I have been to see the regional health trust. They want a self-driving indoor robot that patrols hospitals and care homes, screens people for fever and shows a face on a screen. The tender covers 100 robots a year.

**Getting about**
- At most 600 mm wide, 650 mm long, 1.25 m high and 60 kg.
- Turns right round in a lift car 1.1 m wide.
- 1 m/s on the level. Climbs 1:12 ramps, holds still on them with the power off, and crosses 4 mm door sills.
- Some rounds pass open stairs.

**Power**
- 8 hours on a charge at an average draw of 100 W, then ready again within 4 hours.
- Their docks stay: two spring contacts 70 mm apart, 148 mm above the floor and 25 mm proud of the dock's face, 24 V class, 15 A.

**Seeing and being seen**
- People seated 1 m away or standing 1.5 m away must read the face and be screened.
- 4K video all round, from the floor 5 m away up to 50 degrees above level, sent over 5G. The video is analysed on board.
- Quiet enough for wards at night.
- The trust wants visitors to see the lit works inside, not a closed box.

**Safety**
- It stops short of people. If it does touch someone, on any side, the touch stops it.
- It has an emergency stop that takes a 150 N slap.
- Staff can push it away by hand when it is stopped or flat.
- A person leaning on the screen or the top with 100 N neither breaks it nor tips it over.

**Upkeep**
- The trust's own technicians service it with hand tools. Battery and lower covers come off with the upper body left standing.
- Their workshops have an overhead hoist and no lift table. Either lifting point alone must carry the whole robot.

## Design

**What the building asks of the drive**

I size the drive at the 60 kg limit. A 1:12 ramp pulls back with 60 × 9.81 × 0.083 = 49 N, and 1 m/s² adds 60 N. With 165 mm wheels that is 109 × 0.0825 / 2 = 4.5 N m a wheel. Holding still asks 2.0 N m.

A gearmotor inboard of each wheel is the usual answer. But I want the heaviest piece, the battery, low between the wheels. Its side is at x = 90 and the suspension arm starts at x = 118, so 28 mm remain. The motor therefore goes into the wheel: a direct-drive hub motor of 5 N m, 12 N m at peak, with no gears to hear at night. At 139 rpm it gives 1.2 m/s. A spring-applied brake of 4 N m sits inside the stator.

**Where the axle goes**

With the axle under the middle, the robot turns in the smallest circle, but it balances on two wheels and needs castors bearing at both ends. I put the axle 132 mm behind the middle. My mass tally puts the centre of mass at y = 26, so the robot stands on two wheels and two front castors. Two rear castors hang 1.5 mm off the floor and catch it if it rears. The price is the turning circle: the screen's lower corner is 0.45 m from the axle's centre, so the circle is 0.90 m.

Rigid wheels would fail at the foot of a ramp. When the front castors have climbed 250 mm of it they stand 21 mm up, and the line from them to the rear castors leaves the wheels nearly 5 mm in the air. So each wheel hangs on a milled 6061 arm, 96 mm long, that swings 7 degrees each way: 12 mm up or down. A spring right above the axle presses with 13 mm × 8.1 N/mm = 105 N. With 34 N of its own weight, each wheel has 139 N on the floor.

At 50 kg the front castors then carry 490 − 278 = 212 N. Lifting 60 mm castors over a 4 mm sill takes 0.58 of that, 122 N, or 5.0 N m a wheel and a grip of 0.44. Full torque could push with 291 N, or 5.8 m/s², while the front lifts at 9.81 × 106 / 312 = 3.3 m/s². The drives therefore ramp the speed up at 1 m/s².

**Stopping for people**

A planar lidar in a slot between base and torso looks ahead and to both sides. It is the protective stop. Range sensors in the head's corners watch the floor out to 1.1 m for stairs. I estimate 0.4 m to stop from 1 m/s, braking harder than the drives speed up.

For touch, I could float the whole skirt, but then the charging contacts, lights and hatches would float too. Only a belt above the skirt moves: 10 mm fore and aft, 3 mm sideways, on a hollow safety edge backed by an aluminium rail. The edge switches after 1.5 mm, which leaves 8.5 mm to stop in, or 1.5 mm sideways. The 8.5 mm suit a creep of 0.1 m/s, not patrol speed; with only 1.5 mm, turns beside people must be slower still.

Either of two stop buttons drops the drive contactor and lets the brakes close. A separate button, held down, lifts them from its own 27 V battery, so a flat robot can still be pushed.

The belt's rear stands at y = 288 and the charging contacts at 277. The dock's contacts are 25 mm proud, so they touch with the belt still 14 mm off the dock's face. The pads are 44 × 22 mm, to forgive a crooked approach.

**A torso one can look into**

Two computer boards with accelerator cards make about 2 × (20 + 10) = 60 W. Small finned coolers with fast fans would do, but they are what one hears on a ward. I use water blocks, one 395 mm radiator and three 120 mm fans at 1,500 rpm. The coolant runs through lit acrylic plates behind a bent polycarbonate wrap, which also gives the trust its view inside. Air enters at the collar and a fourth fan draws it out of the spine.

The clear wrap carries no load. Two 20 × 40 aluminium profiles stand between a 6 mm floor plate and a 3 mm head plate. A push of 100 N at the screen's height bends their feet with 100 × 0.569 = 57 N m. Taken about the heel, the worst of each profile's two M6 screws pulls 0.9 kN, which is light work for it.

**Face and camera**

The screen's centre is 859 mm up and leans back 18 degrees. One metre ahead, its axis is at 1.18 m, a seated person's eyes. For standing eyes at 1.6 m, 1.5 m away, the view is 8 degrees off square. The thermal imager shares the bezel and this aim.

The 4K camera stands under a dome on the head. A slip ring would have to pass its video, so I let the leads twist in a hollow spindle instead. Pan covers ±180 degrees, and a loose stop ring ends it at 190. A stepper of 0.05 N m turns it through 4:1 gears. The camera's post is only 10 mm thick, too slim for gears, so a small gimbal motor tilts it directly from −20 to +60 degrees. At 0.04 kg and 9 mm out of balance the barrel asks 0.0035 N m of the motor's 0.012.

**Making a hundred a year**

Injection tools for half-metre covers suit far larger numbers. Skirt, belt, deck and head are vacuum formed in 3 mm ABS and routed, which asks for draft and one open side. Small covers and some brackets are sintered in PA12, where bosses and odd angles need no tool. The frame is laser-cut plate: a 5 mm steel chassis, with aluminium above. Motor windings and magnets, brakes, battery, castors, computers and sensors are bought.

**Assembly and cables**

Chassis and wheels come first, then boards, upper plate, torso frame, computers, head and pod. Wrap, spine cover, skirt, belt, deck and battery go on last. Motor leads leave through each axle's lined 8 mm bore and have slack at the arm. The main harness rises through the spine.

For service, four screws free the battery door. Belt and deck are split so that their halves come away round the standing torso. The skirt drops off below once the robot hangs 200 mm up. Its two eyes sit on bars bolted to the profiles. Lifting gear is built to bear four times its load, 6061 breaks at about 310 MPa, and ballast may bring the robot to 60 kg, or 589 N. With all of that on one eye, 112 mm from the nearest screw, a 20 × 15 bar would see 589 × 112 × 6 / (13.4 × 15²) = 131 MPa at that hole, and break at 2.4 times the load. So the bars are 25 mm high: 589 × 112 × 6 / (13.4 × 25²) = 47 MPa. The front M6 screw at either end of the profile then pulls 589 × 142 × 30 / (30² + 10²) = 2.5 kN, and one of class 8.8 breaks at 16 kN, 6.4 times that.

**Check against the brief**

- Size: met, 500 × 582 × 1,093 mm of 600 × 650 × 1,250. Mass: met by my tally, about 50 of 60 kg. Turning: met, 0.90 of 1.1 m. All three rise with the bigger foot and its ballast, and must stay within their limits.
- Speed, ramp and holding: met, at 1.2 m/s, 4.5 of 5 N m and 2.0 of 4 N m. Sills: open until the tyres have shown a grip of 0.44 on the trust's floors; failing that, the front castors must grow.
- Running time: met at 100 W, 1,024 Wh for 800. But the parts' ratings add up to 138 W without the wheel motors, which is 7.4 hours, so lights and computers must be throttled or the battery enlarged. Recharge: met, 31 Ah at 11 A net is 2.8 hours of 4. Dock: met, with pads 70 mm apart and 148 mm up.
- Face and screening: met for aim; temperature accuracy is to be tested, with a finer imager: IEC 80601-2-59 asks for 320 × 240 pixels, and this one has 160 × 120. Video: met for reach; sharpness through the dome is to be tested. Over the bezel's top edge the camera sees the floor from about 3.9 m. 5G and on-board analysis are fitted. Noise: to be tested. Visible works: met, through the clear wrap.
- Stopping short of people and stairs: to be tested. The lidar carries no safety rating, so a rated scanner must replace it, wired into the stop line.
- Touch on any side: missed. The screen stands about 30 mm ahead of the nose, and the fenders stand outside the belt at its rear corners. Beside the nose and along the sides the skirt is only 2 mm behind the belt, and must step back. Ahead, the lidar must act first. It does not see the rear corners, so the robot reverses only straight onto its dock. Bezel and fenders must get soft safety edges of their own, wired in with the belt's, at the cost of a little length and turning circle. How these follow the leaning bezel and the rounded fenders has to be worked out together with the bigger foot.
- Stop buttons at 150 N: to be tested for strength. On the back one, 490 × 144 / 670 = 105 N can already tip the robot forward, so the foot must grow ahead too. Someone held by the front cannot reach the one on the back, so a second one, wired in series, stands on the head's left shoulder, 75 mm behind the screen's top edge.
- Hand pushing: to be tested. The two brakes draw about 0.6 A from the release battery, more than many 9 V lithium batteries are rated for. So its box holds nine CR123A lithium cells instead, 27 V in all and rated for 1 A.
- Leaning with 100 N: strength is to be tested; tipping is missed. With the brakes on, 490 × 168 / 859 = 96 N on the screen lifts it over the rear castors when they have swung forward, and I expect about 80 N once the springs give. From behind, 490 × 144 / 926 = 76 N on the top can do it, and from the side it is no better. The foot must grow wider and longer, with skirt and belt, and take ballast up to the 60 kg allowed, at the cost of doorways, turning circle and stiffer wheel springs. Size alone is too little: a foot of 650 mm sets the rear castors 325 − 288 = 37 mm further back, so the head's top, 926 mm up, bears 490 × 205 / 926 = 108 N, or about 90 N once the springs give. Ballast brings those 90 N to about 108 N, so the layout still has to be worked out for a push from any side, within 600 × 650 mm and the 1.1 m lift car.
- Service: met. Hoisting by one eye: the 25 mm bar and the screws hold a straight pull by the sums above, but the plates below them are to be tested. So is the tilted pose, in which the sling presses on the edge of the head's top opening. Its line runs about 20 mm outside that edge, so the opening must be widened. The eyes stand 46 mm ahead of the centre of mass, so the robot hangs about 6 degrees off level.

Other weak spots are mine too. The fenders run out to thin edges, which must be cut back blunt. The dock sleeves have only 0.2 mm round them, so their holes must be drilled to size. The dome ring keeps at most 1.9 mm outside its screw recesses and needs a wider rim. Disinfectant wipes may craze the clear plastics, so they must be tried first.

**Still tips below 80 N and misses some touches**

The bigger foot with its ballast, the stepped-back skirt, the safety edges on bezel and fenders, the rated scanner, the finer imager and the wider top opening are not yet in the model that follows. All hold up its release.

design.py (build123d, millimetres) builds the pieces and their assembly, and ends with product, the parts list, where each made piece names the folder of its shop programs. Its other words: bodies: what moves as one, the first standing still; joins: how the copies of a body hold; joints: a tree, each at 0 in the pose drawn; stops: copies that meet at the end of a range; couples: gears, screws, belts and cables; followers: pushed along until they touch; rolls: how it runs on the floor; springs: their two ends; cables: drawn only; order: each copy with the way it comes from, and how far; show: about six seconds of the product at work; along: threaded on before the wire is fixed; pushed: stays until it is moved on; bends: pressed aside as the other moves; yearly: how many are made in a year; spec: the ratings, loads, sizes and flows of such a product; drives: what moves each axis. Part 1 of 5:

FILE: design.py
"""Indoor patrol and screening robot: sprung differential base, see-through computer torso, face screen, domed pan-tilt camera.
The robot faces -Y and +X is its left. Covers are drawn where they stand; other pieces round their own origin."""

import math
from functools import cache

from build123d import *


# A plan is (half width, side radius, then for front and for rear: reach, end radius, corner radius).
# A profile is a row of corners (inset from the plan, height, rounding), from the bottom up.
WALL = 3  # formed ABS covers
THIN = 2.5  # sintered covers
GAP = 1  # seam between two covers
BOND = 0.06  # adhesive line
BUTT = 0.15  # room for the trimmed edge of a formed cover where it butts on another
SLEEVE_PLAY = 0.1  # a metal sleeve is so much longer than the plastic round it, which thus bears no screw's force
PITCH = {2: 0.4, 2.5: 0.45, 3: 0.5, 4: 0.7, 5: 0.8, 6: 1, 8: 1.25}
CLEAR = {2: 2.4, 2.5: 2.9, 3: 3.4, 4: 4.5, 5: 5.5, 6: 6.6}
G14, G14_PITCH = 13.16, 1.337  # G1/4 coolant ports, ISO 228

# Skirt
SKIRT_Z0, SKIRT_Z1 = 35, 191
SKIRT_PLAN = (248, 1400, 266, 600, 142, 277, 350, 85)  # rear end
SKIRT_PROFILE = ((50, SKIRT_Z0, 8), (4, 113, 270), (-1, SKIRT_Z1 + 12, 0))
FACET_RADIUS = 1100
FACET_PROFILE = ((-186, 0), (-249, 113), (-254, 215))  # (y, z) of the creased front
FENDER_SECTIONS = ((220, 229, 156), (132, 254, 188))  # (x, rear y, top z), outer and inner
FENDER_Y, FENDER_Z, FENDER_R, FENDER_EDGE = 54, 37, 85, 7
FENDER_WALL, FENDER_LIP, FENDER_LIP_T, FENDER_HEEL = 3.5, 12, 8, (150, 208)  # bonding lip; x and y of the blunt inner end
ARCH_X0, ARCH_X1, ARCH_FROM, ARCH_TO = 141, 201, (45, SKIRT_Z0), (212, 140)  # wheel opening under the fender
HATCH_ANGLE = 32  # the hatches face this far forward of the sides
HATCH_OUTLINE = ((-96, 60, 8), (32, 60, 18), (52, 130, 12), (-96, 130, 8))  # (along the skirt, z, rounding)
HATCH_SCREW, HATCH_SEAT = (30, 94), 236  # where its screw is, and how far out its head bears
BASE_LIGHT = (87, 161, SKIRT_Z1, 230)  # half length, z0, z1, x of the LED strip
GLOW_INSET, GLOW_W, GLOW_T, GLOW_X, GLOW_Y = 53, 5, 3, 110, 10  # light guide under each front corner
GLOW_LAMP_D, GLOW_LAMP_AT = 5, (SKIRT_PLAN[0] - GLOW_INSET - GLOW_W / 2, 0)
DOCK_Y, DOCK_BACK, DOCK_Z, DOCK_X, DOCK_PAD, DOCK_SINK = 276, 266, 148, 35, (44, 22, 4), 3  # charging contacts; they lie further in than the belt's stroke
DOCK_SLEEVE_D, DOCK_FLANGE_T, DOCK_SLEEVE_L, TERMINAL_T = 9, 2, DOCK_Y - DOCK_SINK - DOCK_BACK + SLEEVE_PLAY, 1
DOCK_SLEEVE_PROFILE = ((2.15, DOCK_SLEEVE_L), (DOCK_SLEEVE_D / 2 - 0.3, DOCK_SLEEVE_L), (DOCK_SLEEVE_D / 2, DOCK_SLEEVE_L - 0.3), (DOCK_SLEEVE_D / 2, 0), (7, 0), (7, -DOCK_FLANGE_T), (2.15, -DOCK_FLANGE_T))
DOOR_X, DOOR_Z, DOOR_SCREW_Z, DOOR_RIB, DOOR_SEAT = 112, 70, (124, 172), 4, 16  # battery door in the skirt's back
STAY_ANGLES, STAY_FRONT, STAY_W, STAY_SCREW, STAY_PIN = (-4.1, 4.6, 62), 7.7, 14, -42, -53  # stays that back the rim, by the way they face
STAY_Z0, STAY_Z1, STAY_BACK, STAY_L, STAY_PLAY = 170, 188, 26, 58, 0.5

# Belt, deck and collar
BELT_Z0, BELT_Z1, DECK_Z0, DECK_Z = SKIRT_Z1 + 3, 229, 232, 237  # the belt runs free of skirt and deck by more than forming strays
DECK_PLAN = (250, 1400, 255, 1100, 115, 280, 350, 85)
BELT_PLAN = (*DECK_PLAN[:5], 288, 310, 85)  # its rear end leads door and contacts by the stroke
BELT_PROFILE = ((-1, BELT_Z0 - 18, 0), (2, BELT_Z1, 3.5))
# The belt is the bumper. Its safety edge switches after 1.5, and from a creep of 0.1 m/s the robot stands 7.6 further on.
BELT_FLANGE, STROKE, SWAY = 30, 10, 3  # it floats so far fore and aft, and so far sideways
LINK, LINK_X, LINK_Z, LINK_HOLES = (14, 56, 1.5), 228, BELT_Z1 + 0.15, (-21, -8, 8, 21)  # two links tie the belt's halves; they bear on its inserts
EDGE_INSET, EDGE_BAR, EDGE_WALL, EDGE_ANGLES = 20, 10, 1.2, (-89, -60, -3, 3, 40, 70, 87)  # the rail behind the safety edge, and the way it faces at each screw
RIM_PROFILE = ((4, BELT_Z1 - 12, 0), (6, DECK_Z, 6))
DECK_SCREWS = ((124, -220), (221, -112), (221, 112))
DECK_POST_D, DECK_POST_TOP = 7.1, 232  # the deck is screwed to clinched posts, which stop the belt in notches of its flange
CUP_D, CUP_BORE, CUP_FLOOR, CUP_SHOULDER, DECK_PROP = 11, 8.2, 2, 17, (0, 224)  # it lies on the shoulders of its cups, and behind on a prop
COLLAR_Z0, COLLAR_Z1 = 284, 314
COLLAR_PLAN = (147, 6000, 222, 2500, 42, 243, 2500, 54)
COLLAR_PROFILE = ((-3.5, COLLAR_Z0 - 12, 0), (9, COLLAR_Z1, 4))
VENT_Y, VENT_PITCH, VENTS, VENT_L, VENT_Z, VENT_H = -170, 50, 6, 20, 300, 8
RISE_INSET, RISE_Z, RISE_CLIMB, RISE_BOW = 15, DECK_Z - 1, 35, 13  # the slope from rim to collar is a parabola
SLOT_Y = -82  # back wall of the lidar slot
DECK_OPENING = (126, -70, 214)  # half width, y0, y1
NOSE_Y, NOSE_Z, NOSE_W, NOSE_H, NOSE_BACK = -263, SKIRT_Z1, 170, 30, -247
NOSE_GAP = 2  # the nose moves with the belt, in a notch of the skirt
DEPTH_CAMERA, DEPTH_Y, DEPTH_HOLES, DEPTH_PLUG, NOSE_POST = (90, 25, 25), -248, 22.5, 35, (62, -228)
DEPTH_BACK, DEPTH_WALL = DEPTH_Y + DEPTH_CAMERA[2], 6
LIDAR_Y, LIDAR_D, LIDAR_HOLES = -148, 78, 22
LIDAR_PLATE, LIDAR_PLATE_T, LIDAR_PLATE_HOLES = 96, 3, 40  # the lidar drops out on this plate
SONAR_ANGLES, SONAR_Z, SONAR_D, SONAR_L = (-21, -7, 7, 21), 204, 14, 12  # round the rear of the belt

# Frame
CHASSIS_Z, CHASSIS_T = 88, 5
CHASSIS_TOP = CHASSIS_Z + CHASSIS_T
CHASSIS_HALF = ((125, -216, 20), (197, -174, 30), (197, 38, 6), (148, 38, 4), (148, 56, 4), (138, 66, 4), (138, 86, 4), (92, 86, 6), (92, 172, 4), (121, 172, 4), (121, 194, 4), (112, 230, 10), (88, 230, 6), (78, 240, 6))
UPPER_T, UPPER_TOP, UPPER_INSET = 3, BELT_Z1 - WALL, 16
UPPER_Z = UPPER_TOP - UPPER_T
EDGE_Z0 = UPPER_Z - EDGE_BAR
POST_D, REAR_POST, RISERS = 16, (101, 220), ((80, -60), (82, 182), (114, 150))  # the last pair of risers backs the spring seats
BATTERY, BATTERY_Y, BATTERY_PLUG, BATTERY_PLUG_Z = (180, 264, 95), 93, (64, 12, 24), 20
BATTERY_FRONT, BATTERY_BACK = BATTERY_Y - BATTERY[1] / 2, BATTERY_Y + BATTERY[1] / 2
POSTS = ((100, -200), (68, BATTERY_FRONT - POST_D / 2), REAR_POST)  # the middle pair stops the battery
BELLY_POSTS, BELLY_WASHER = ((45, -178), (165, -50), (76, 90), (112, 182)), (5.3, 15, 1.2)  # ISO 7093
FLOOR_T = 6
FLOOR_TOP = COLLAR_Z0 + FLOOR_T
DUCT, KERB = (0, 165, 96, 56), 12  # cable way through the plates: x, y, width, length; its kerb keeps spilt coolant off the battery
SOCKET, SOCKET_HOLES, SOCKET_GAP, SOCKET_LEAD = (90, 22, 60), 52, 1, 2  # the battery slides forward into it, guided by its lead-in
SOCKET_Y = BATTERY_FRONT - SOCKET_GAP - SOCKET[1] / 2
PAD, PAD_GAP = (46, 44, 4.5), 3  # the door squeezes this foam by a third
TRAY_T, TRAY_LIP, TRAY_EARS = 1.5, 24, ((101, -29), (101, 191))
CASTERS, CASTER_D, CASTER_H, CASTER_TRAIL, CASTER_PLATE, CASTER_HOLES = ((124, -136), (50, 212)), 60, 85, 18, 56, 21
SHIM_T = (CHASSIS_Z - CASTER_H) / 2  # two under each front caster, one under each rear one: these hang just off the floor, and catch the robot if it rears
WELL_D, WELL_TOPS = 102, (44, 76)
BOARD_T, BOARD_LIFT = 1.6, 8
POWER_BOARD = (0, -173, 160, 70)  # x, y, width, length
DRIVE_BOARD = (161, -80, 66, 110)
POWER_SOCKETS = {"supply": (-60, 20), "converter 1": (-18, 24), "converter 2": (-18, 10), "charge": (-50, -28), "stop": (38, 28), "coil": (54, 28), "bumper": (50, -28),
                 **{f"sonar {k + 1}": (-14 + 12 * k, -28) for k in range(4)}, "light 1": (72.5, 16), "light 2": (72.5, 7), "CAN 1": (72.5, -5), "CAN 2": (71, -14)}
DRIVE_SOCKETS = {"supply": (0, 2), "motor": (0, 44), "sensors": (27, -24), "brake": (-27, -38), "CAN 1": (-8, -48), "CAN 2": (8, -48)}
SERVICE_AT, SERVICE_Z, SERVICE_T = (172, -168), 111, 2
NAV_Y, NAV_HOLES, PANEL_DEPTH = -99, (66, 25), 42
NAV, CONTACTOR, CONVERTER, IMU, MODEM = (120, 72, 46), (38, 34, 44), (74, 74, 32), (34, 34, 18), (100, 70, 26)
CONTACTOR_AT, CONVERTER_AT, CONVERTER_HOLES = (174, 6), (44, 44), 46
CONVERTER_Z = UPPER_Z - 2  # the converters hang by their feet in windows of the upper plate; unplugged under the deck, they come out through the battery's door
DIODE, DIODE_AT, CONVERTER_WINDOW = (28, 34, 24), (94, -69), (0, -30, 104, 36)
POWER_PLUG, LIGHT_PLUG, HARNESS_PLUG = (30, 16, 8), (22, 9, 6), (30, 28, 10)  # mated in-line plugs: length, width, height

# Drive wheels; z runs outward along the axle
WHEEL_D, WHEEL_W, WHEEL_X, WHEEL_Y = 165, 45, 172, 132
AXLE_Z = WHEEL_D / 2
RIM_R, MAGNET_R, GAP_R, COVER_R, COVER_SCREWS = 66, 58, 52.5, 62, 6
WHEEL_BEARING = (17, 35, 10)  # 6003
SHELL_FACE, WEB_Z, GASKET_T, GASKET_GAP = -WHEEL_W / 2, 16, 0.6, 0.5  # the cover squeezes its gasket by a sixth
COVER_FACE, PILOT_L, END_FLOAT = SHELL_FACE - GASKET_GAP, 4.5, 0.2
INNER_BEARING_Z, OUTER_BEARING_Z = COVER_FACE + 1.5 - WHEEL_BEARING[2], -2
JOURNAL_R, AXLE_TIP = 8.494, 20  # g6 slide fit; the long tip finds its bearing before the stator meets the magnets
STACK_Z0, STACK_Z1, STATOR_Z0, STATOR_Z1, STATOR_SEAT, STATOR_TEETH, POLES = -16, 5, -10, -3, 20, 27, 30
BRAKE_D, BRAKE_BORE, BRAKE_Z0, BRAKE_Z1, BRAKE_DISC, BRAKE_SCREW_R = 72, 47, -6, 12, (7, 10), 30  # spring-applied brake inside the stator
BOSS_R, BOSS_FLATS, POCKET_R = 22.5, 41, 55  # the shell's bearing boss turns the brake's disc by four flats
SHELL_PROFILE = ((0, AXLE_TIP + 1), (14.5, AXLE_TIP + 1), (14.5, OUTER_BEARING_Z + 10), (17.49, OUTER_BEARING_Z + 10), (17.49, OUTER_BEARING_Z + 0.5), (18, OUTER_BEARING_Z), (BOSS_R, OUTER_BEARING_Z), (BOSS_R, WEB_Z),
                 (POCKET_R, WEB_Z), (POCKET_R, STACK_Z1), (MAGNET_R, STACK_Z1), (MAGNET_R, SHELL_FACE + 0.5), (MAGNET_R + 0.5, SHELL_FACE), (RIM_R - 0.5, SHELL_FACE), (RIM_R, SHELL_FACE + 0.5),
                 (RIM_R, -SHELL_FACE - 1), (RIM_R - 1, -SHELL_FACE), (0, -SHELL_FACE))
COVER_PROFILE = ((14.5, INNER_BEARING_Z - 2), (21, INNER_BEARING_Z - 2), (26, COVER_FACE - 4), (RIM_R - 0.5, COVER_FACE - 4), (RIM_R, COVER_FACE - 3.5), (RIM_R, COVER_FACE), (MAGNET_R - 0.03, COVER_FACE),
                 (MAGNET_R - 0.03, COVER_FACE + PILOT_L - 0.4), (MAGNET_R - 0.43, COVER_FACE + PILOT_L), (54, COVER_FACE + PILOT_L), (54, COVER_FACE + 1.5),
                 (18, COVER_FACE + 1.5), (17.49, COVER_FACE + 1), (17.49, INNER_BEARING_Z), (14.5, INNER_BEARING_Z))
ARM_X, ARM_T = 127, 18
SHANK_D, SHANK_Z1, AXLE_FLAT, AXLE_BORE = 15, ARM_X + ARM_T / 2 - WHEEL_X, 6, 8
LEAD_SLOT, LEAD_Z, LINING = (0, -15.6, 7.5, 10, 2), -13, 0.4  # the leads leave the bore both ways through this slot; bore and slot are lined
AXLE_END = SHANK_Z1 - ARM_T - 4
AXLE_PROFILE = ((AXLE_BORE / 2, AXLE_END), (SHANK_D / 2 - 0.5, AXLE_END), (SHANK_D / 2 - 0.02, AXLE_END + 0.5), (SHANK_D / 2 - 0.02, SHANK_Z1), (8.2, SHANK_Z1), (JOURNAL_R, SHANK_Z1 + 0.5),
                (JOURNAL_R, INNER_BEARING_Z + 10 + END_FLOAT), (11, INNER_BEARING_Z + 10 + END_FLOAT), (11, STATOR_Z0), (STATOR_SEAT / 2 + 0.02, STATOR_Z0), (STATOR_SEAT / 2 + 0.02, OUTER_BEARING_Z - 1),
                (STATOR_SEAT / 2 - 0.3, OUTER_BEARING_Z), (JOURNAL_R, OUTER_BEARING_Z), (JOURNAL_R, AXLE_TIP - 0.5), (8, AXLE_TIP), (0, AXLE_TIP), (0, LEAD_Z), (AXLE_BORE / 2, LEAD_Z))

# Suspension
ARM_REACH, PIVOT_Z, ARM_HALF, TRAVEL = 96, 113, 12, 7
PIVOT_Y, ARM_DROP = WHEEL_Y - ARM_REACH, PIVOT_Z - AXLE_Z
PIN_D, BUSH_D, BUSH_L, CLAMP_SPAN, CLAMP_T, STOP_REACH = 10, 14, 8, 15, 8, 34
ARM_SOLE = -ARM_DROP - AXLE_FLAT + 0.5
ARM_OUTLINE = ((-44, -ARM_HALF, 3), (56, -ARM_HALF, 10), (ARM_REACH - 24, ARM_SOLE, 3), (ARM_REACH + 24, ARM_SOLE, 3), (ARM_REACH + 24, -8, 10), (ARM_REACH + 14, ARM_HALF, 3), (-12, ARM_HALF, 10), (-44, -2, 3))
FORK_W, FORK_L, FORK_GAP, FORK_FLOOR, FORK_HOLES = 40, 30, ARM_T + 2.2, 5, (15, 9)
PIN_PROFILE = ((0, 3), (6.5, 3), (7, 2.5), (7, 0), (5.02, 0), (5.02, -8), (4.985, -9), (4.985, -FORK_W - 0.2), (4, -FORK_W - 0.2), (4, -FORK_W - 1.25), (4.985, -FORK_W - 1.25), (4.985, -FORK_W - 3), (4.5, -FORK_W - 3.5), (0, -FORK_W - 3.5))
SEAT_T, SEAT_H, BUFFER_D = 4, 24, 16  # a polyurethane buffer fills the gap between the seats; it stiffens and damps roll and pitch
SEAT_PROFILE = ((2.75, 0), (14, 0), (14, SEAT_T), (10, SEAT_T), (10, SEAT_H - 4), (8.5, SEAT_H), (5, SEAT_H), (5, 6), (2.75, 6))
SPRING_D, SPRING_WIRE, SPRING_COILS = 28, 3.5, 11
SPRING_Z = PIVOT_Z + ARM_HALF + SEAT_T
SPRING_L = UPPER_Z - SEAT_T - SPRING_Z
SPRING_FREE = SPRING_L + 13  # 8.1 N/mm, so 105 N on each wheel besides its own 34 N: the share of the weight that the front casters leave
BUFFER_L = SPRING_L - 2 * (SEAT_H - SEAT_T)

# Torso
TORSO_X, TORSO_Y, TORSO_R, WRAP_T = 124, 200, 22, 3
TAB, TAB_Z, TAB_SCREW = (32, 30), (465, 680), 10  # tabs that hold the wrap to the uprights
SPINE_X = TORSO_X + 0.8  # the spine cover laps over those tabs
SPINE_Y, SPINE_BACK, SPINE_R, SPINE_FLARE, SPINE_WAIST, SPINE_DRAFT = 88, 210, 22, 22, 520, 3
SPINE_SCREW_X, SPINE_SCREW_Z, STOP_Z, BUTTON_X = 45, (330, 716), 670, (0, 60, -60)  # stop button, main switch and brake release
RELEASE_BOX, RELEASE_Z, RELEASE_HOLES = (38, 184, 22), 617, ((0, 97), (0, -97))  # the brake release's own battery, on the left upright
EXHAUST_W, EXHAUST_H, EXHAUST_Z, EXHAUST_PITCH, EXHAUSTS = 100, 6, 582, 12, 8  # a fan behind these slots draws air in at the collar's vents
UPRIGHT_AT, UPRIGHT_CORE = (108, 102), 10  # 20 x 40 slotted profile
CLIPS = ((TORSO_X, -145, 0), (TORSO_X, 55, 0), (-TORSO_X, -95, 180), (-TORSO_X, 55, 180), (45, -TORSO_Y, -90))  # x, y, facing
CLIP_SCREW, CLIP_LIP = -13, 34
FAN, FAN_T, FAN_HOLES, FAN_AT = 120, 25, 52.5, (-3, -60, 510)  # standard 120 mm fan; middle one's back face
RADIATOR_T, RADIATOR_L, RADIATOR_PORTS, SHEET_T = 30, 395, 30, 2
RADIATOR_PORT_Z = 10 - RADIATOR_L / 2
PUMP_AT, PUMP_HOLES = (-58, 92), 29

# Computer module: x along its face, y into the torso
MODULES = ((-113, -192, 0), (116, -96, 90))  # x, y, turn
LID_T, PLATE_T, CHANNEL_W, CHANNEL_DEPTH, PLATE_W = 5, 20, 8, 14, 88
PLATE_OUTLINE = ((0, 293, 3), (98, 293, 3), (98, 348, 6), (PLATE_W, 360, 6), (PLATE_W, 622, 6), (104, 640, 6), (104, 716, 3), (0, 716, 3))
RESERVOIR = (8, 44, 340, 655)
LAND_Z, LAND_HALF, LAND_X = (385, 490, 615), 14, 35  # its wall steps aside for the lid's screws
CHANNELS = (((66, 305), (72, 330), (72, 422)), ((72, 457), (72, 521)), ((72, 606), (72, 630), (88, 648), (88, 680), (57, 680), (57, 345), (36, 345)), ((24, 345), (24, 305)))
TUBE_Z, TUBE_Y, TUBE_D, BLOCK_X, FITTING_L, FITTING_GRIP = (422, 457, 521, 606), LID_T + PLATE_T / 2, 12, 158, 13, 8
HOSE_PORTS, PLUGS, PLATE_SCREWS = (CHANNELS[0][0], CHANNELS[-1][-1]), ((21, 640), (21, 578), (21, 358)), ((10, 324), (PLATE_W, 324), (10, 702), (PLATE_W, 702))
LID_SCREW_SPOTS = (*((45, z) for z in LAND_Z), (70, 440), (70, 555), *((82.5, z) for z in (365, 400, 585)))
LID_WASHER = (3.2, 9, 0.8)  # ISO 7093: 0.3 N m on the screw puts 9 MPa on the acrylic
SLEEVE_D, SLEEVE_HOLE, SLEEVE_FLANGE_T, SLEEVE_L, PLATE_WASHER = 6, 6.5, 5, LID_T + PLATE_T + SLEEVE_PLAY, (4.3, 9, 0.8)  # plate and lid hang unclamped on four sleeves
SLEEVE_PROFILE = ((2.15, SLEEVE_L), (SLEEVE_D / 2 - 0.2, SLEEVE_L), (SLEEVE_D / 2, SLEEVE_L - 0.2), (SLEEVE_D / 2, 0), (5.5, 0), (5.5, -SLEEVE_FLANGE_T), (2.15, -SLEEVE_FLANGE_T))
PLATE_COVER, PLATE_COVER_T = (2, 54, 656, 714), 2
CARRIER_Y, MODULE_W, CARRIER_X, CARRIER_FOOT, CARRIER_TOP, CARRIER_EYE, FLANGE = 65, 176, 54, (96, 160), (134, 156), (130, 322), 22
STIFFENER, STIFFENER_X, STIFFENER_Z0, STIFFENER_HOLE_X, STIFFENER_HOLES = (15, 3, 422), 143, 300, 9, (10, 144, 278, 412)  # an angle on the carrier's back: leg, wall, length
MAINBOARD = (46, MODULE_W, 345, 690)
STANDOFF_L, MAINBOARD_SCREWS = 5, ((64, 355), (162, 355), (64, 463), (64, 572), (64, 680), (162, 680))
MAINBOARD_Y = CARRIER_Y + SHEET_T - STANDOFF_L
MEMORY_X, MEMORY_PITCH, MEMORY_Z, MEMORY_L, MEMORY_H = 124, 8, 378, 133, 31.25  # 288-pin DIMM
BLOCK_MID, BLOCK_SCREWS, CARD_Z = (BLOCK_X + MODULE_W) / 2, (397, 482, 500, 627), 562
BLOCK_SPOTS = tuple((BLOCK_MID, z) for z in BLOCK_SCREWS)  # the water blocks are screwed through the board to the carrier
PROCESSOR, CHIP_T, CARD_SCREWS = 23, 2, ((104, 12), (146, 12), (104, 50), (146, 50))  # both chips lie under their water blocks

# Head
HEAD_Z0, HEAD_SEAM, HEAD_Z1 = 733, 858, 926
HEAD_PLAN = (240, 1800, 250, 750, 84, 241, 600, 96)
TUB_PROFILE = ((36, HEAD_Z0, 6), (8, 789, 12), (1, HEAD_SEAM - 20, 150), (-1.2, HEAD_SEAM + 12, 0))
LID_PROFILE = ((-1.6, HEAD_SEAM - 12, 0), (5, HEAD_Z1, 28))
COWL_Y = -130  # seam between cowl and lid
FRONT_STOP = (176, -160)  # second stop button, on the cowl's left shoulder
HEAD_LIGHT = (131, 807, 830, 218)
LID_SCREW_Y, LID_SCREW_Z, COWL_BLOCK_Y = (-57, 107), 866, -144
TUB_SCREWS, SPEAKER_AT = ((192, -24), (192, 34), (190, 92)), (160, -90)
SCOOP_D, SCOOP_OUT = 12, 11  # the tub's lower edge is scooped out beside each screw
PANEL_W, PANEL_L, PANEL_Y, PANEL_SCREWS, PANEL_SLOT = 260, 120, -56, (123, 53), 56
HEAD_PLATE_Z, HEAD_PLATE_T = HEAD_Z0 + WALL, 3
HEAD_TOP = HEAD_PLATE_Z + HEAD_PLATE_T
LID_RAIL, LID_RAIL_Y, RAIL_HOLE, RAIL_POST_X = (20, 3, 390), (-143, 16), 11.5, 88  # an angle under the seam of cowl and lid, and one behind the top panel: leg, wall, length
LIFT_BAR, LIFT_Y0, EYE_Y, EYE_THREAD = (20, 25, 154), -32, -20, 8  # the robot is hoisted by two eyes under the top panel, on bars that are bolted to the uprights
HEAD_BOARD, MODEM_AT, ANTENNAS = (0, 60, 150, 70), (-30, -25), ((165, -20), (150, 60))
HEAD_SOCKETS = {"supply": (-56, 27), "stepper": (-24, 29), "home": (-10, 29), "tilt": (6, 29), "light 3": (24, 29), "light 4": (35, 29), "light 1": (52, 17), "light 2": (52, 8), "CAN": (52, -2),
                "display": (-42, -28), "modem": (-31, -28), "speaker 2": (12, -29), "speaker 1": (21, -29), "microphone": (30, -29), "audio": (43, -28),
                "cliff 1": (69, -12), "cliff 2": (-69, -12), "cliff 3": (69, 12), "cliff 4": (-69, 12)}
# Range sensors look out and down from the four corners of the head: x, y, heading. They see the floor from 0.2 to 1.1 m away
CLIFFS, CLIFF_TILT, CLIFF_D, CLIFF_L, CLIFF_HOLE, CLIFF_SCREW, CLIFF_FOOT = ((155, -150, -70), (148, 138, 70)), 35, 14, 20, 30, 19, 3.5
SCREEN_LEAN, SCREEN_AT = 18, (0, -262, 859)
GLASS_W, GLASS_H, GLASS_T, VIEW_W, VIEW_H, MASK_T = 283, 168, 2, 250, 138, 2
DISPLAY_PAD = (10, 140, 3)  # foam between the display and each rib of the housing, squeezed by a third
BEZEL = (149, -100, 94, 17)  # half width, bottom, top, corner radius
BEZEL_BACK, HOUSING_DEPTH, RIB_X, BEZEL_SCREW_Y, THERMAL_Y = -9, 84, 120, (86, -91), 79
BEZEL_HOLE = 4  # wide round the bezel's M3 screws, as housing and bezel shrink unlike each other
HOOD_END = (-215, -169)  # y where the screen's hood ends below and on top
HOOD_GAP, HOOD_EDGE, HOOD_EDGE_Y = 0.6, 0.8, -205  # the hood clears the head, and behind this y its corners end in a blunt edge
NOTCH_X, NOTCH_Z, NOTCH_Y = 140, 766, -196  # opening behind the screen
BRACKET_Y, BRACKET_Z, BRACKET_FEET, BRACKET_T = -178, (783, 880), (85, -162), 3

# Camera pod, round its own axis
POD_Y, TRAY_Z0, TRAY_Z1, POD_FLOOR = 135, 952, 995, 989
TRAY_PLAN = (110, 400, 110, 400, 22, 110, 400, 22)
TRAY_PROFILE = ((2.5, TRAY_Z0, 3), (0, TRAY_Z1, 3))
NECK_R0, NECK_R1, POD_POST, POD_POST_D, PILLAR_R = 75, 99, (58, 28), 12, 81
DOME_R, DOME_Z, DOME_T, DOME_LIP, DOME_DRAFT = 92, 1001, 1.6, 97, 4
RING_R, RING_T, RING_SCREW_R, FLOOR_WINDOW = 105, 5, 101, 94
BREATHER_D, BREATHER_ANGLES = 2.5, (-95, -90, -85)  # the pod breathes through the front of the ring
DOME_SEAL_R, DOME_SEAL_T, DOME_GROOVE = DOME_R + 1, 1.5, 1  # foam under the dome's lip
POD_LIGHT = (62, 961, 984, 96)
PAN_PLATE_T, PAN_BEARING, PAN_SCREW_R = 3, (15, 24, 5), 22  # 6802
PAN_Z0, PAN_Z1, DRUM_R, DRUM_TOP = 975, 997, 26, 1014
PAN_HOUSING_PROFILE = ((10.5, PAN_Z0 + 5), (11.995, PAN_Z0 + 5), (11.995, PAN_Z0 + 0.3), (12.3, PAN_Z0), (15.5, PAN_Z0), (15.9, PAN_Z0 + 0.4), (15.9, POD_FLOOR), (28, POD_FLOOR), (28, PAN_Z1 - 1), (27, PAN_Z1),
                       (12.3, PAN_Z1), (11.995, PAN_Z1 - 0.3), (11.995, PAN_Z1 - 5), (10.5, PAN_Z1 - 5))
STOP_RING_T, STOP_PIN_R, LUG_R, LUG_HALF, LUG_SWING, PIN_SWING = 1.5, 15.5, 20, 5, 90, 100  # a loose ring adds the swing of a lug to that of a pin: pan stops at 190 degrees
SPINDLE_Z0, SPINDLE_HEAD, DRUM_SCREW_R = 960, 1002, 15
SPINDLE_PROFILE = ((4, SPINDLE_Z0), (7, SPINDLE_Z0), (7.488, SPINDLE_Z0 + 0.5), (7.488, PAN_Z1), (8.8, PAN_Z1), (8.8, SPINDLE_HEAD - 1), (19, SPINDLE_HEAD - 1), (19, SPINDLE_HEAD + 1), (4, SPINDLE_HEAD + 1))
MODULE, WHEEL_TEETH, PINION_TEETH, BACKLASH = 0.8, 72, 18, 0.08  # 4:1
GEAR_Z0, GEAR_Z1, SET_Z, HOME_R = 968, 974, 964, 23
PAN_MOTOR_Y = MODULE * (WHEEL_TEETH + PINION_TEETH) / 2
PAN_GEAR_PROFILE = ((7.52, SPINDLE_Z0), (13, SPINDLE_Z0), (13, GEAR_Z0), (MODULE * (WHEEL_TEETH / 2 + 1), GEAR_Z0), (MODULE * (WHEEL_TEETH / 2 + 1), GEAR_Z1), (8.9, GEAR_Z1), (8.9, PAN_Z0), (7.52, PAN_Z0))
PINION_PROFILE = ((2.51, SPINDLE_Z0), (6, SPINDLE_Z0), (6, GEAR_Z0), (MODULE * (PINION_TEETH / 2 + 1), GEAR_Z0), (MODULE * (PINION_TEETH / 2 + 1), GEAR_Z1), (2.51, GEAR_Z1))
MOTOR_PLATE_Z, MOTOR_HOLES, MOTOR_POSTS = 956, 13, ((36, 18), (28, 52))  # NEMA 14 face
TILT_Z, BARREL_D, BARREL_FRONT, BARREL_BACK = 1048, 36, 32, 16
POST_X0, POST_X1, POST_W, HUB_D = 19, 29, 15, 25
TILT_RANGE, PEG_ANGLE, PEG_HALF, OVERRUN = (-20, 60), 50, 8, 5  # a peg on the barrel stops in a notch of the post
TILT_BEARING, CAN_R, CAN_Z0, CAN_Z1 = (5, 11, 5), 10, -8, 18  # 685; z runs along the tilt axis
CAN_PROFILE = ((4.5, CAN_Z0), (CAN_R - 0.3, CAN_Z0), (CAN_R, CAN_Z0 + 0.3), (CAN_R, CAN_Z1), (9, CAN_Z1), (9, -1), (5.8, -1), (5.495, -1.3), (5.495, CAN_Z0 + 1), (4.5, CAN_Z0 + 1))
CAN_LID_PROFILE = ((5.495, 11.3), (5.8, 11), (8.7, 11), (8.98, 11.3), (8.98, CAN_Z1), (4.5, CAN_Z1), (4.5, 16), (5.495, 16))
TRUNNION_SLOT, TILT_LEAD_X = (0, 10.5, 5, 2), 9  # the stator's lead leaves the bore here
TILT_READER = (POST_X0 + 0.1, POST_X0 + 3, -9.4, -6.4, TILT_Z - 2.5, TILT_Z + 2.5)  # the encoder's head in the post
TRUNNION_PROFILE = ((1.5, CAN_Z0), (2.2, CAN_Z0), (2.488, CAN_Z0 + 0.3), (2.488, 16), (3.3, 16), (3.3, POST_X0), (5, POST_X0), (5, POST_X0 + 3), (1.5, POST_X0 + 3))


# ---------------------------------------------------------------- shared shapes

BASE = (Align.CENTER, Align.CENTER, Align.MIN)
SIDES = (1, -1)
UP, DOWN, LEFT, RIGHT, FRONT, BACK = (0, 0, 1), (0, 0, -1), (1, 0, 0), (-1, 0, 0), (0, -1, 0), (0, 1, 0)
FAR = 600


def polygon(corners):
    """A flat face through corners (x, y) or (x, y, rounding)."""
    face = Face(Wire.make_polygon([c[:2] for c in corners]))
    for corner in corners:
        if len(corner) > 2 and corner[2]:
            face = face.fillet_2d(corner[2], [face.vertices().sort_by_distance((*corner[:2], 0))[0]])
    return face if face.normal_at().Z > 0 else -face


def block(x0, x1, y0, y1, z0, z1):
    return Solid.make_box(abs(x1 - x0), abs(y1 - y0), abs(z1 - z0), Plane((min(x0, x1), min(y0, y1), min(z0, z1))))


def slab(z0, z1):
    return block(-FAR, FAR, -FAR, FAR, z0, z1)


def rod(d, start, way, length):
    return Solid.make_cylinder(d / 2, length, Plane(start, z_dir=way))


def prism(face, plane, start, end):
    """A flat face laid on a plane, and drawn out from start to end along its normal."""
    return Solid.extrude(plane.offset(start) * face, plane.z_dir * (end - start))


def turned(profile):
    """A solid about Z through corners (radius, z) or (radius, z, rounding)."""
    return Solid.revolve(Plane.XZ * polygon(profile), 360, Axis.Z)


def oblong(u0, u1, v0, v1, r):
    return polygon([(u0, v0, r), (u1, v0, r), (u1, v1, r), (u0, v1, r)])


def grown(face, by):
    return Face(face.outer_wire().offset_2d(by)) if by else face


def polar(r, angle):
    return r * math.cos(math.radians(angle)), r * math.sin(math.radians(angle))


def circle_of(r, count, start=0):
    return [polar(r, start + k * 360 / count) for k in range(count)]


def pairs(*spots):
    """Each spot (x, y) and its mirror image on the robot's right."""
    return [(s * x, y) for x, y in spots for s in SIDES]


def corners(x, y, dx, dy):
    return [(x + a * dx, y + b * dy) for b in SIDES for a in SIDES]


def board_holes(x, y, width, length):
    return corners(x, y, width / 2 - 5, length / 2 - 5)


def racetrack(x, y, width, height):
    return Pos(x, y) * Face(Wire([Edge.make_line(((height - width) / 2, 0), ((width - height) / 2, 0))]).offset_2d(height / 2))


def window(x, y, width, length, r=6):
    return oblong(x - width / 2, x + width / 2, y - length / 2, y + length / 2, r)


def ring(inner, outer, z0, z1):
    return turned([(inner, z0), (outer, z0), (outer, z1), (inner, z1)])


def angle_bar(leg, t, length):
    """Along Z, with its heel on the axis."""
    return prism(polygon([(0, 0), (leg, 0), (leg, t), (t, t), (t, leg), (0, leg)]), Plane.XY, 0, length)


def tapped(d, start, way, depth):
    """A blind thread, with its tapping hole three pitches deeper."""
    return rod(d, start, way, depth).fuse(rod(d - PITCH[d], start, way, depth + 3 * PITCH[d]))


def insert_hole(d, start, way):
    return rod(d + 1, start, way, 2 * d + 1)


def folded(path, t, r, plane, start, end):
    """Sheet of thickness t, bent with inside radius r; path is its left face, with square corners."""
    spots = [Vector(*p) for p in path]
    ways = [(b - a).normalized() for a, b in zip(spots, spots[1:])]
    rights = [Vector(w.Y, -w.X) for w in ways]
    turns = [0, *(a.cross(b).Z for a, b in zip(ways, ways[1:])), 0]
    shifts = [rights[0], *(a + b for a, b in zip(rights, rights[1:])), rights[-1]]
    near = [(p.X, p.Y, (r if turn > 0 else r + t) if turn else 0) for p, turn in zip(spots, turns)]
    far = [((p + s * t).X, (p + s * t).Y, (r + t if turn > 0 else r) if turn else 0) for p, s, turn in zip(spots, shifts, turns)]
    return prism(polygon(near + far[::-1]), plane, start, end)


def gear_outline(teeth):
    """Involute teeth of 20 degrees, one of them centred on +X."""
    pitch = MODULE * teeth / 2
    base, root, tip = pitch * math.cos(math.radians(20)), pitch - 1.25 * MODULE, pitch + MODULE
    involute = lambda r: math.tan(a := math.acos(min(base / r, 1))) - a
    half = lambda r: math.degrees((math.pi * MODULE / 2 - BACKLASH) / (2 * pitch) + involute(pitch) - involute(r))
    start, edges = max(base, root), []
    for k in range(teeth):
        spot = lambda r, side, tooth=k: polar(r, tooth * 360 / teeth + side * half(r))
        for side in SIDES:
            edges.append(Edge.make_three_point_arc(spot(start, side), spot(pitch, side), spot(tip, side)))
            edges += [Edge.make_line(spot(root, side), spot(start, side))] if start > root else []
        edges += [Edge.make_line(spot(tip, -1), spot(tip, 1)), Edge.make_line(spot(root, 1), spot(root, -1, k + 1))]
    return Face(Wire(edges))


def cut(*shapes):
    add(list(shapes), mode=Mode.SUBTRACT)


def holes(d, spots):
    """Round holes in the sketch that is being built."""
    with Locations(*spots):
        Circle(d / 2, mode=Mode.SUBTRACT)


def at(x, y, z, way=UP, across=None):
    """A place whose own Z points along way."""
    return Plane((x, y, z), x_dir=across, z_dir=way).location


def plan_arcs(plan):
    """The eight tangent arcs of a plan, anticlockwise: (centre, radius, first angle, last angle)."""
    half, side = plan[:2]

    def corner(reach, end, r):
        p, q = Vector(half - side, 0), Vector(0, reach - end)
        way, span = (q - p).normalized(), (q - p).length
        along = ((side - r) ** 2 - (end - r) ** 2 + span**2) / (2 * span)
        across = math.sqrt((side - r) ** 2 - along**2)
        c = max((p + way * along + Vector(-way.Y, way.X) * across * s for s in SIDES), key=lambda v: v.X + v.Y)
        return c.X, c.Y, r, math.degrees(math.atan2(c.Y, c.X - p.X)), math.degrees(math.atan2(c.Y - q.Y, c.X)), q.Y, end

    fx, fy, fr, f0, f1, fq, fe = corner(*plan[2:5])
    bx, by, br, b0, b1, bq, be = corner(*plan[5:8])
    return [((half - side, 0), side, -f0, b0), ((bx, by), br, b0, b1), ((0, bq), be, b1, 180 - b1), ((-bx, by), br, 180 - b1, 180 - b0),
            ((side - half, 0), side, 180 - b0, 180 + f0), ((-fx, -fy), fr, 180 + f0, 180 + f1), ((0, -fq), fe, 180 + f1, 360 - f1), ((fx, -fy), fr, 360 - f1, 360 - f0)]


def plan_wire(plan, inset=0, z=0):
    return Wire([Edge.make_three_point_arc(*(Vector(*c, z) + Vector(*polar(r - inset, a)) for a in (a0, (a0 + a1) / 2, a1))) for c, r, a0, a1 in plan_arcs(plan)])


def plan_face(plan, inset=0):
    return Face(plan_wire(plan, inset))


@cache
def barrel(plan, profile, wall=0):
    """A profile swept round a plan and closed flat above and below; with wall, the room inside it."""
    section = polygon([(-FAR, profile[0][1]), *((-inset, z, r) for inset, z, r in profile), (-FAR, profile[-1][1])])
    if wall:
        section = Face(section.outer_wire().offset_2d(-wall, kind=Kind.INTERSECTION))
    edges = [e for e in section.edges() if e.bounding_box().min.X > -FAR / 2]
    faces = [Face.revolve(Pos(*c) * Rot(Z=a0) * Pos(r, 0) * (Plane.XZ * e), a1 - a0, Axis((*c, 0), (0, 0, 1))) for c, r, a0, a1 in plan_arcs(plan) for e in edges]
    ends = sorted((e @ t for e in edges for t in (0, 1)), key=lambda p: p.Y)
    return Solid(Shell(faces + [Face(plan_wire(plan, -p.X, p.Y)) for p in (ends[0], ends[-1])])).fix()


def light_outline(light, by=0, above=0):
    half, z0, z1, _ = light
    return oblong(-half - by, half + by, z0 - by, z1 + by + above, max(3 + by, 1))


def both_sides(face, start=60):
    """An outline (y, z), right through the left and the right wall."""
    return [prism(face, Plane.YZ, s * start, s * FAR) for s in SIDES]


# ---------------------------------------------------------------- outer bodies; with wall, the room inside


@cache
def skirt_body(wall=0):
    centre = FACET_RADIUS + FACET_PROFILE[-1][0]
    section = polygon([(FAR, -20), (centre - FACET_PROFILE[0][0], -20), *((centre - y, z) for y, z in FACET_PROFILE), (FACET_RADIUS, 240), (FAR, 240)])
    if wall:
        section = Face(section.outer_wire().offset_2d(-wall, kind=Kind.INTERSECTION))
    beyond = polygon([(FAR + 100, -10), (FACET_RADIUS + 100, -10), (FACET_RADIUS + 100, 230), (FAR + 100, 230)]).cut(section).faces()[0]
    return barrel(SKIRT_PLAN, SKIRT_PROFILE, wall).cut(Pos(0, centre) * Rot(Z=-110) * Solid.revolve(Plane.XZ * beyond, 40, Axis.Z))


@cache
def deck_rise(wall=0):
    """The deck's concave slope from its rim up to the collar."""
    plans = plan_arcs([v - RISE_INSET for v in DECK_PLAN]), plan_arcs([v - GAP for v in COLLAR_PLAN])
    breaks = sorted(arc[2] % 360 for arcs in plans for arc in arcs)
    angles = [a + (b - a) * half for a, b in zip(breaks, [*breaks[1:], breaks[0] + 360]) for half in (0, 0.5)]

    def spot(angle, share):
        rim, collar = (next(Vector(*c) + Vector(*polar(r, angle)) for c, r, a0, a1 in arcs if (angle - a0 + 1e-6) % 360 <= a1 - a0 + 2e-6) for arcs in plans)
        out = Vector(*polar(1, angle))
        inset = wall * math.hypot(1, (rim - collar).dot(out) / (RISE_CLIMB + 2 * RISE_BOW * share))
        return rim + (collar - rim) * share - out * inset + Vector(0, 0, RISE_Z + RISE_CLIMB * share + RISE_BOW * share**2)

    def row(share):
        spots = [spot(angle, share) for angle in (*angles, angles[0])]
        return Wire([Edge.make_three_point_arc(*spots[k:k + 3]) for k in range(0, len(angles), 2)])

    foot = -0.07 if wall else 0
    return Solid.make_loft([row(foot + (1 - foot) * k / 3) for k in range(4)]) & slab(0, COLLAR_Z0 - GAP / 2 - wall)


@cache
def deck_body(wall=0):
    behind_slot = prism(polygon([(SLOT_Y - 5 + wall, DECK_Z - 10), (FAR, DECK_Z - 10), (FAR, COLLAR_Z0 + 10), (SLOT_Y + 2 + wall, COLLAR_Z0 + 10)]), Plane.YZ, -FAR, FAR)
    rise = (deck_rise(wall) & behind_slot).solid()
    faces = rise.faces().filter_by(GeomType.PLANE)
    back, foot, top = faces.sort_by(Axis.Y)[0], faces.sort_by(Axis.Z)[0], faces.sort_by(Axis.Z)[-1]
    return barrel(DECK_PLAN, RIM_PROFILE, wall).fuse(rise.fillet(4 - wall, list({*back.edges(), *top.edges()} - {*foot.edges()})))


def spine_back(z):
    return SPINE_BACK + SPINE_FLARE * (max(SPINE_WAIST - z, 0) / (SPINE_WAIST - COLLAR_Z1)) ** 2


@cache
def spine_body(wall=0):
    """Drawn along +Y with draft on its sides; its back flares out toward the foot."""
    def row(z):
        front, back = SPINE_Y - 12 - wall, spine_back(z) - wall
        half = lambda y: SPINE_X - wall - (y - SPINE_Y) * math.tan(math.radians(SPINE_DRAFT))
        return Pos(0, 0, z) * polygon([(half(front), front), (half(back), back, SPINE_R - wall), (-half(back), back, SPINE_R - wall), (-half(front), front)]).outer_wire()

    foot = Solid.make_loft([row(SPINE_WAIST - k * 56) for k in range(5)])
    return foot.fuse(Solid.extrude(Face(row(SPINE_WAIST)), (0, 0, HEAD_Z0 + 16 - SPINE_WAIST)))


def belt_body(wall=0):
    return barrel(BELT_PLAN, BELT_PROFILE, wall)


def collar_body(wall=0):
    return barrel(COLLAR_PLAN, COLLAR_PROFILE, wall)


def tub_body(wall=0):
    return barrel(HEAD_PLAN, TUB_PROFILE, wall)


def lid_body(wall=0):
    return barrel(HEAD_PLAN, LID_PROFILE, wall)


def tray_body(wall=0):
    return barrel(TRAY_PLAN, TRAY_PROFILE, wall)


def fender_body(wall=0):
    sections = [Plane.YZ.offset(x - wall) * polygon([(FENDER_Y + wall, FENDER_Z - wall), (y - wall, FENDER_Z - wall), (y - wall, z - wall, FENDER_R - wall), (FENDER_Y + wall, z - wall)])
                for x, y, z in (FENDER_SECTIONS[0], (FENDER_SECTIONS[1][0] + 2 * wall, *FENDER_SECTIONS[1][1:]))]
    body = Solid.make_loft([s.outer_wire() for s in sections], ruled=True)
    rim = [e for e in body.faces().sort_by(Axis.X)[-1].edges() if e.center().Z > FENDER_Z and e.center().Y > FENDER_Y + 10]
    return body.fillet(FENDER_EDGE - wall, rim) if wall < FENDER_EDGE else body

def dome_body(wall=0):
    """A sphere on a short drafted skirt, on a flat lip."""
    r, z = DOME_R - wall, TRAY_Z1 + DOME_T - wall
    x1, z1 = polar(r, DOME_DRAFT)
    x0 = x1 + (DOME_Z + z1 - z) * math.tan(math.radians(DOME_DRAFT))
    crown = Edge.make_three_point_arc((x1, DOME_Z + z1), Vector(0, DOME_Z) + Vector(*polar(r, 45)), (0, DOME_Z + r))
    rest = Wire.make_polygon([(0, DOME_Z + r), (0, z - 2), (DOME_LIP + 10, z - 2), (DOME_LIP + 10, z), (x0, z), (x1, DOME_Z + z1)], close=False)
    return Solid.revolve(Plane.XZ * Face(Wire([crown, *rest.edges()])), 360, Axis.Z)


def spine_screw(x, z, depth=0):
    """On the spine's back, square to it."""
    way = Vector(0, 1, spine_back(z - 0.5) - spine_back(z + 0.5)).normalized()
    return at(*(Vector(x, spine_back(z), z) - way * depth), way, LEFT)


def round_head(y, side):
    """Turns what is drawn on the middle of the head's left side to the place y on either side."""
    centre = HEAD_PLAN[0] - HEAD_PLAN[1]
    return Rot(Z=90 - 90 * side) * Pos(centre, 0) * Rot(Z=side * math.degrees(math.asin(y / HEAD_PLAN[1]))) * Pos(-centre, 0)


def round_plan(plan, angle, inset):
    """The place inside a plan that faces this way; its X points outward."""
    centre, r = next((c, r) for c, r, a0, a1 in plan_arcs(plan) if (angle - a0) % 360 <= a1 - a0)
    return Pos(*centre) * Rot(Z=angle) * Pos(r - inset, 0)


def on_floor(places, *spots):
    return [tuple((place * Pos(*spot)).position)[:2] for place in places for spot in spots]


STAYS = [*(Pos(0, FACET_RADIUS + FACET_PROFILE[-1][0]) * Rot(Z=s * STAY_FRONT - 90) * Pos(FACET_RADIUS - WALL - STAY_PLAY - 1.2, 0) for s in SIDES),
         *(round_plan(SKIRT_PLAN, 90 + s * (angle - 90), WALL + STAY_PLAY) for angle in STAY_ANGLES for s in SIDES)]
EDGE_SCREWS = on_floor([round_plan(BELT_PLAN, angle, EDGE_INSET + EDGE_BAR / 2) for angle in EDGE_ANGLES], (0, 0))
SCREEN = Plane(SCREEN_AT, x_dir=LEFT, z_dir=(0, *polar(-1, -SCREEN_LEAN)))
HATCH = Plane((0, 0, 0), x_dir=(*polar(1, 90 - HATCH_ANGLE), 0), z_dir=(*polar(1, -HATCH_ANGLE), 0))
ARCH = Plane((0, *ARCH_FROM), x_dir=LEFT, z_dir=(0, ARCH_TO[1] - ARCH_FROM[1], ARCH_FROM[0] - ARCH_TO[0]))
CLIFF_AT = [Pos(s * x, y, HEAD_TOP) * Rot(Z=90 + s * (heading - 90)) for x, y, heading in CLIFFS for s in SIDES]
CLIFF_EYE = Rot(Y=-CLIFF_TILT)
SONARS = [at(*(Vector(0, BELT_PLAN[5] - BELT_PLAN[6], SONAR_Z) + Vector(*polar(BELT_PLAN[6] + 2 * BOND, 90 + a))), (*polar(1, 90 + a), 0)) for a in SONAR_ANGLES]


# ---------------------------------------------------------------- base covers


def arch_outlines():
    return [oblong(*sorted((s * ARCH_X0, s * ARCH_X1)), -math.dist(ARCH_FROM, ARCH_TO), 0, 12) for s in SIDES]


def caster_wells():
    """Outline and top of a round well for each front caster, and of one for both rear ones."""
    (front, (x, y)), (low, high) = CASTERS, WELL_TOPS
    return [*((Pos(*spot) * Face(Wire.make_circle(WELL_D / 2)), low) for spot in pairs(front)), (racetrack(0, y, 2 * x + WELL_D, WELL_D), high)]


def hatch_prism(by=0, start=150):
    return prism(grown(polygon(HATCH_OUTLINE), by), HATCH, start, FAR)


def door_outline(by=0):
    return oblong(-DOOR_X - by, DOOR_X + by, DOOR_Z - by, SKIRT_Z1 + 20, 10 + by)


def nose_outline(by=0, wider=0):
    return racetrack(0, NOSE_Z, NOSE_W + 2 * (by + wider), NOSE_H + 2 * by)


def vent_outlines():
    return [window(VENT_Y + k * VENT_PITCH, VENT_Z, VENT_L, VENT_H, 2.5) for k in range(VENTS)]


def diffuser(body, light, wall):
    """A lens that sits back in its window, with a light box and a flange behind the cover."""
    through = lambda by: prism(light_outline(light, by), Plane.YZ, light[3], FAR)
    with BuildPart() as part:
        add(through(4) & body(wall + BOND))
        add(through(-0.4) & body(1.2))
        cut(through(-2.5) & body(2.8))
    return part.part


@cache
def make_skirt():
    with BuildPart() as part:
        add(skirt_body() & slab(0, SKIRT_Z1))
        cut(skirt_body(WALL))
        cut(*both_sides(light_outline(BASE_LIGHT, above=12)), prism(nose_outline(NOSE_GAP, SWAY), Plane.XZ, 200, FAR))
        cut(hatch_prism(), hatch_prism().mirror(Plane.YZ))
        cut(*(prism(outline, ARCH, -30, 150) for outline in arch_outlines()))
        cut(*(prism(outline, Plane.XY, 0, top) for outline, top in caster_wells()))
        cut(*(rod(CLEAR[5], (*spot, 0), UP, 50) for spot in pairs(*BELLY_POSTS)))
        cut(*(rod(GLOW_LAMP_D, (*spot, 0), UP, 42) for spot in pairs(GLOW_LAMP_AT)))
        cut(prism(door_outline(), Plane.XZ, -FAR, -150))
    return part.part


@cache
def make_rim_stay():
    """Hangs from the upper plate, and reaches under rail and belt to back the skirt's rim, which slides up over it; x = 0 is its pad."""
    with BuildPart() as part:
        with BuildSketch(Plane.XZ):
            add(polygon([(-4, STAY_Z0 - 8, 2), (-0.9, STAY_Z0, 4), (0, STAY_Z1, 1), (-12, STAY_Z1 + 2), (-STAY_BACK, EDGE_Z0 - 3), (-STAY_BACK, UPPER_Z),
                         (-STAY_L, UPPER_Z), (-STAY_L, UPPER_Z - 6, 3), (-14, STAY_Z0 - 8, 2)]))
        extrude(amount=STAY_W / 2, both=True)
        add(rod(4, (STAY_PIN, 0, UPPER_Z), UP, UPPER_T))
        cut(insert_hole(4, (STAY_SCREW, 0, UPPER_Z), DOWN))
    return part.part


@cache
def make_battery_door():
    """Screwed to the rear posts; its pad presses the battery into its socket, its lower rib lies over the battery's grip, and its boss insulates the charging contacts."""
    (x, y), face, room = REAR_POST, BATTERY_BACK + PAD_GAP, skirt_body(1)
    with BuildPart() as part:
        add((prism(door_outline(-GAP), Plane.XZ, -FAR, -150) & skirt_body() & slab(0, SKIRT_Z1)).cut(skirt_body(WALL)))
        for z in DOOR_SCREW_Z:
            add(block(-x, x, face, FAR, z - DOOR_RIB / 2, z + DOOR_RIB / 2) & room)
            add([rod(15, (s * x, y + 5, z), BACK, 80) & room for s in SIDES])
        add(block(-25, 25, face, face + WALL, *DOOR_SCREW_Z))
        add(prism(window(0, DOCK_Z, 2 * DOCK_X + DOCK_PAD[0] + 12, DOCK_PAD[1] + 12), Plane.XZ, -DOCK_Y, -DOCK_BACK))
        for s in SIDES:
            cut(prism(window(s * DOCK_X, DOCK_Z, DOCK_PAD[0] + 0.6, DOCK_PAD[1] + 0.6, 3), Plane.XZ, -DOCK_Y, DOCK_SINK - DOCK_Y))
            cut(rod(POST_D, (s * x, y, 0), UP, FAR), rod(DOCK_SLEEVE_D + 0.4, (s * DOCK_X, DOCK_BACK, DOCK_Z), BACK, 20), rod(12, (s * DOCK_X, DOCK_BACK - 7, DOCK_Z), UP, 50))
            cut(*(rod(d, (s * x, y + start, z), BACK, 80) for z in DOOR_SCREW_Z for d, start in ((CLEAR[5], 0), (10, DOOR_SEAT))))
    return part.part


@cache
def make_left_fender():
    with BuildPart() as part:
        add(fender_body())
        cut(fender_body(FENDER_WALL).cut(skirt_body(-FENDER_LIP_T)), fender_body(FENDER_LIP), skirt_body(-BOND))
        cut(block(0, FENDER_HEEL[0], 0, FENDER_HEEL[1], 0, SKIRT_Z1))
    return max(part.solids(), key=lambda s: s.volume)


def make_right_fender():
    return make_left_fender().mirror(Plane.YZ)


def hatch_rod(d, start, end):
    return rod(d, HATCH.from_local_coords((*HATCH_SCREW, start)), HATCH.z_dir, end - start)


@cache
def make_left_hatch():
    with BuildPart() as part:
        add((hatch_prism(-GAP) & skirt_body()).cut(skirt_body(WALL)))
        add(hatch_rod(11, HATCH_SEAT - 3, FAR) & skirt_body(1))
        cut(hatch_rod(6.5, HATCH_SEAT, FAR), hatch_rod(CLEAR[3], 150, FAR))
    return part.part


def make_right_hatch():
    return make_left_hatch().mirror(Plane.YZ)


@cache
def make_left_hatch_frame():
    """Bonded inside the skirt; the hatch lies on its rebate."""
    with BuildPart() as part:
        add((hatch_prism(9) & skirt_body(WALL + BOND)).cut(skirt_body(WALL + 3)))
        cut(hatch_prism(-7))
        add(hatch_rod(19, HATCH_SEAT - 12, FAR) & skirt_body(WALL + 0.6))
        cut(hatch_rod(12, HATCH_SEAT - 3, FAR), hatch_rod(4, HATCH_SEAT - 13, FAR))
    return part.part


def make_right_hatch_frame():
    return make_left_hatch_frame().mirror(Plane.YZ)


@cache
def make_base_diffuser():
    return diffuser(skirt_body, BASE_LIGHT, WALL) & slab(0, SKIRT_Z1)


@cache
def make_glow_guide():
    with BuildPart() as part:
        with BuildSketch():
            add(plan_face(SKIRT_PLAN, GLOW_INSET))
            add(plan_face(SKIRT_PLAN, GLOW_INSET + GLOW_W), mode=Mode.SUBTRACT)
            add(polygon([(GLOW_X, GLOW_Y), (GLOW_X, -FAR), (FAR, -FAR), (FAR, GLOW_Y)]), mode=Mode.INTERSECT)
        extrude(amount=GLOW_T, dir=UP)
    return part.part


@cache
def make_dock_sleeve():
    """Leads the charging current through the door; the stud clamps contact, sleeve and ring terminal, metal on metal."""
    return lathed(DOCK_SLEEVE_PROFILE)


@cache
def make_dock_contact():
    with BuildPart() as part:
        with BuildSketch():
            RectangleRounded(*DOCK_PAD[:2], 3)
        extrude(amount=DOCK_PAD[2])
        with Locations((0, 0, DOCK_PAD[2])):
            CounterSinkHole(CLEAR[4] / 2, 4.5, counter_sink_angle=90)
    return part.part


LINK_SCREWS = [(s * LINK_X, y) for y in LINK_HOLES for s in SIDES]


def belt_opening():
    """The inner edge of the belt's flange, with a notch round each deck post."""
    across, along = DECK_POST_D / 2 + SWAY, DECK_POST_D / 2 + STROKE
    with BuildSketch() as sketch:
        add(plan_face(BELT_PLAN, BELT_FLANGE))
        add([oblong(*sorted((s * (x + across), s * (x - 3 * across))), y - along, y + along, 4) for x, y in DECK_SCREWS for s in SIDES])
    return sketch.face()


def belt_half(end):
    """The bumper: its flange slides on the upper plate, and the safety edge inside it keeps it centred. The halves butt, so that they come off round the torso"""
    with BuildPart() as part:
        add(belt_body() & block(-FAR, FAR, end * BUTT, end * FAR, BELT_Z0, FAR))
        cut(belt_body(WALL))
        cut(prism(belt_opening(), Plane.XY, BELT_Z1 - 6, FAR), *(rod(4, (*spot, BELT_Z1), DOWN, WALL) for spot in LINK_SCREWS))
    return part.part


@cache
def make_front_belt():
    with BuildPart() as part:
        add(belt_half(-1))
        cut(prism(nose_outline(2 * BOND), Plane.XZ, 200, FAR))
    return part.part


@cache
def make_rear_belt():
    with BuildPart() as part:
        add(belt_half(1))
        cut(*(place * rod(SONAR_D + 0.2, (0, 0, -8), UP, 16) for place in SONARS))
    return part.part


@cache
def make_belt_link():
    with BuildPart() as part:
        with BuildSketch():
            RectangleRounded(*LINK[:2], 3)
            holes(CLEAR[3], [(0, y) for y in LINK_HOLES])
        extrude(amount=LINK[2])
    return part.part


@cache
def make_edge_rail():
    """Hangs under the upper plate and backs the safety edge over its whole height; turned over, it is the right one."""
    with BuildPart() as part:
        with BuildSketch():
            add(plan_face(BELT_PLAN, EDGE_INSET))
            add(plan_face(BELT_PLAN, EDGE_INSET + EDGE_BAR), mode=Mode.SUBTRACT)
            add(oblong(GAP, FAR, -FAR, FAR, 0), mode=Mode.INTERSECT)
            holes(3, EDGE_SCREWS)
            holes(CLEAR[3], [NOSE_POST])
        extrude(amount=EDGE_BAR)
    return part.part
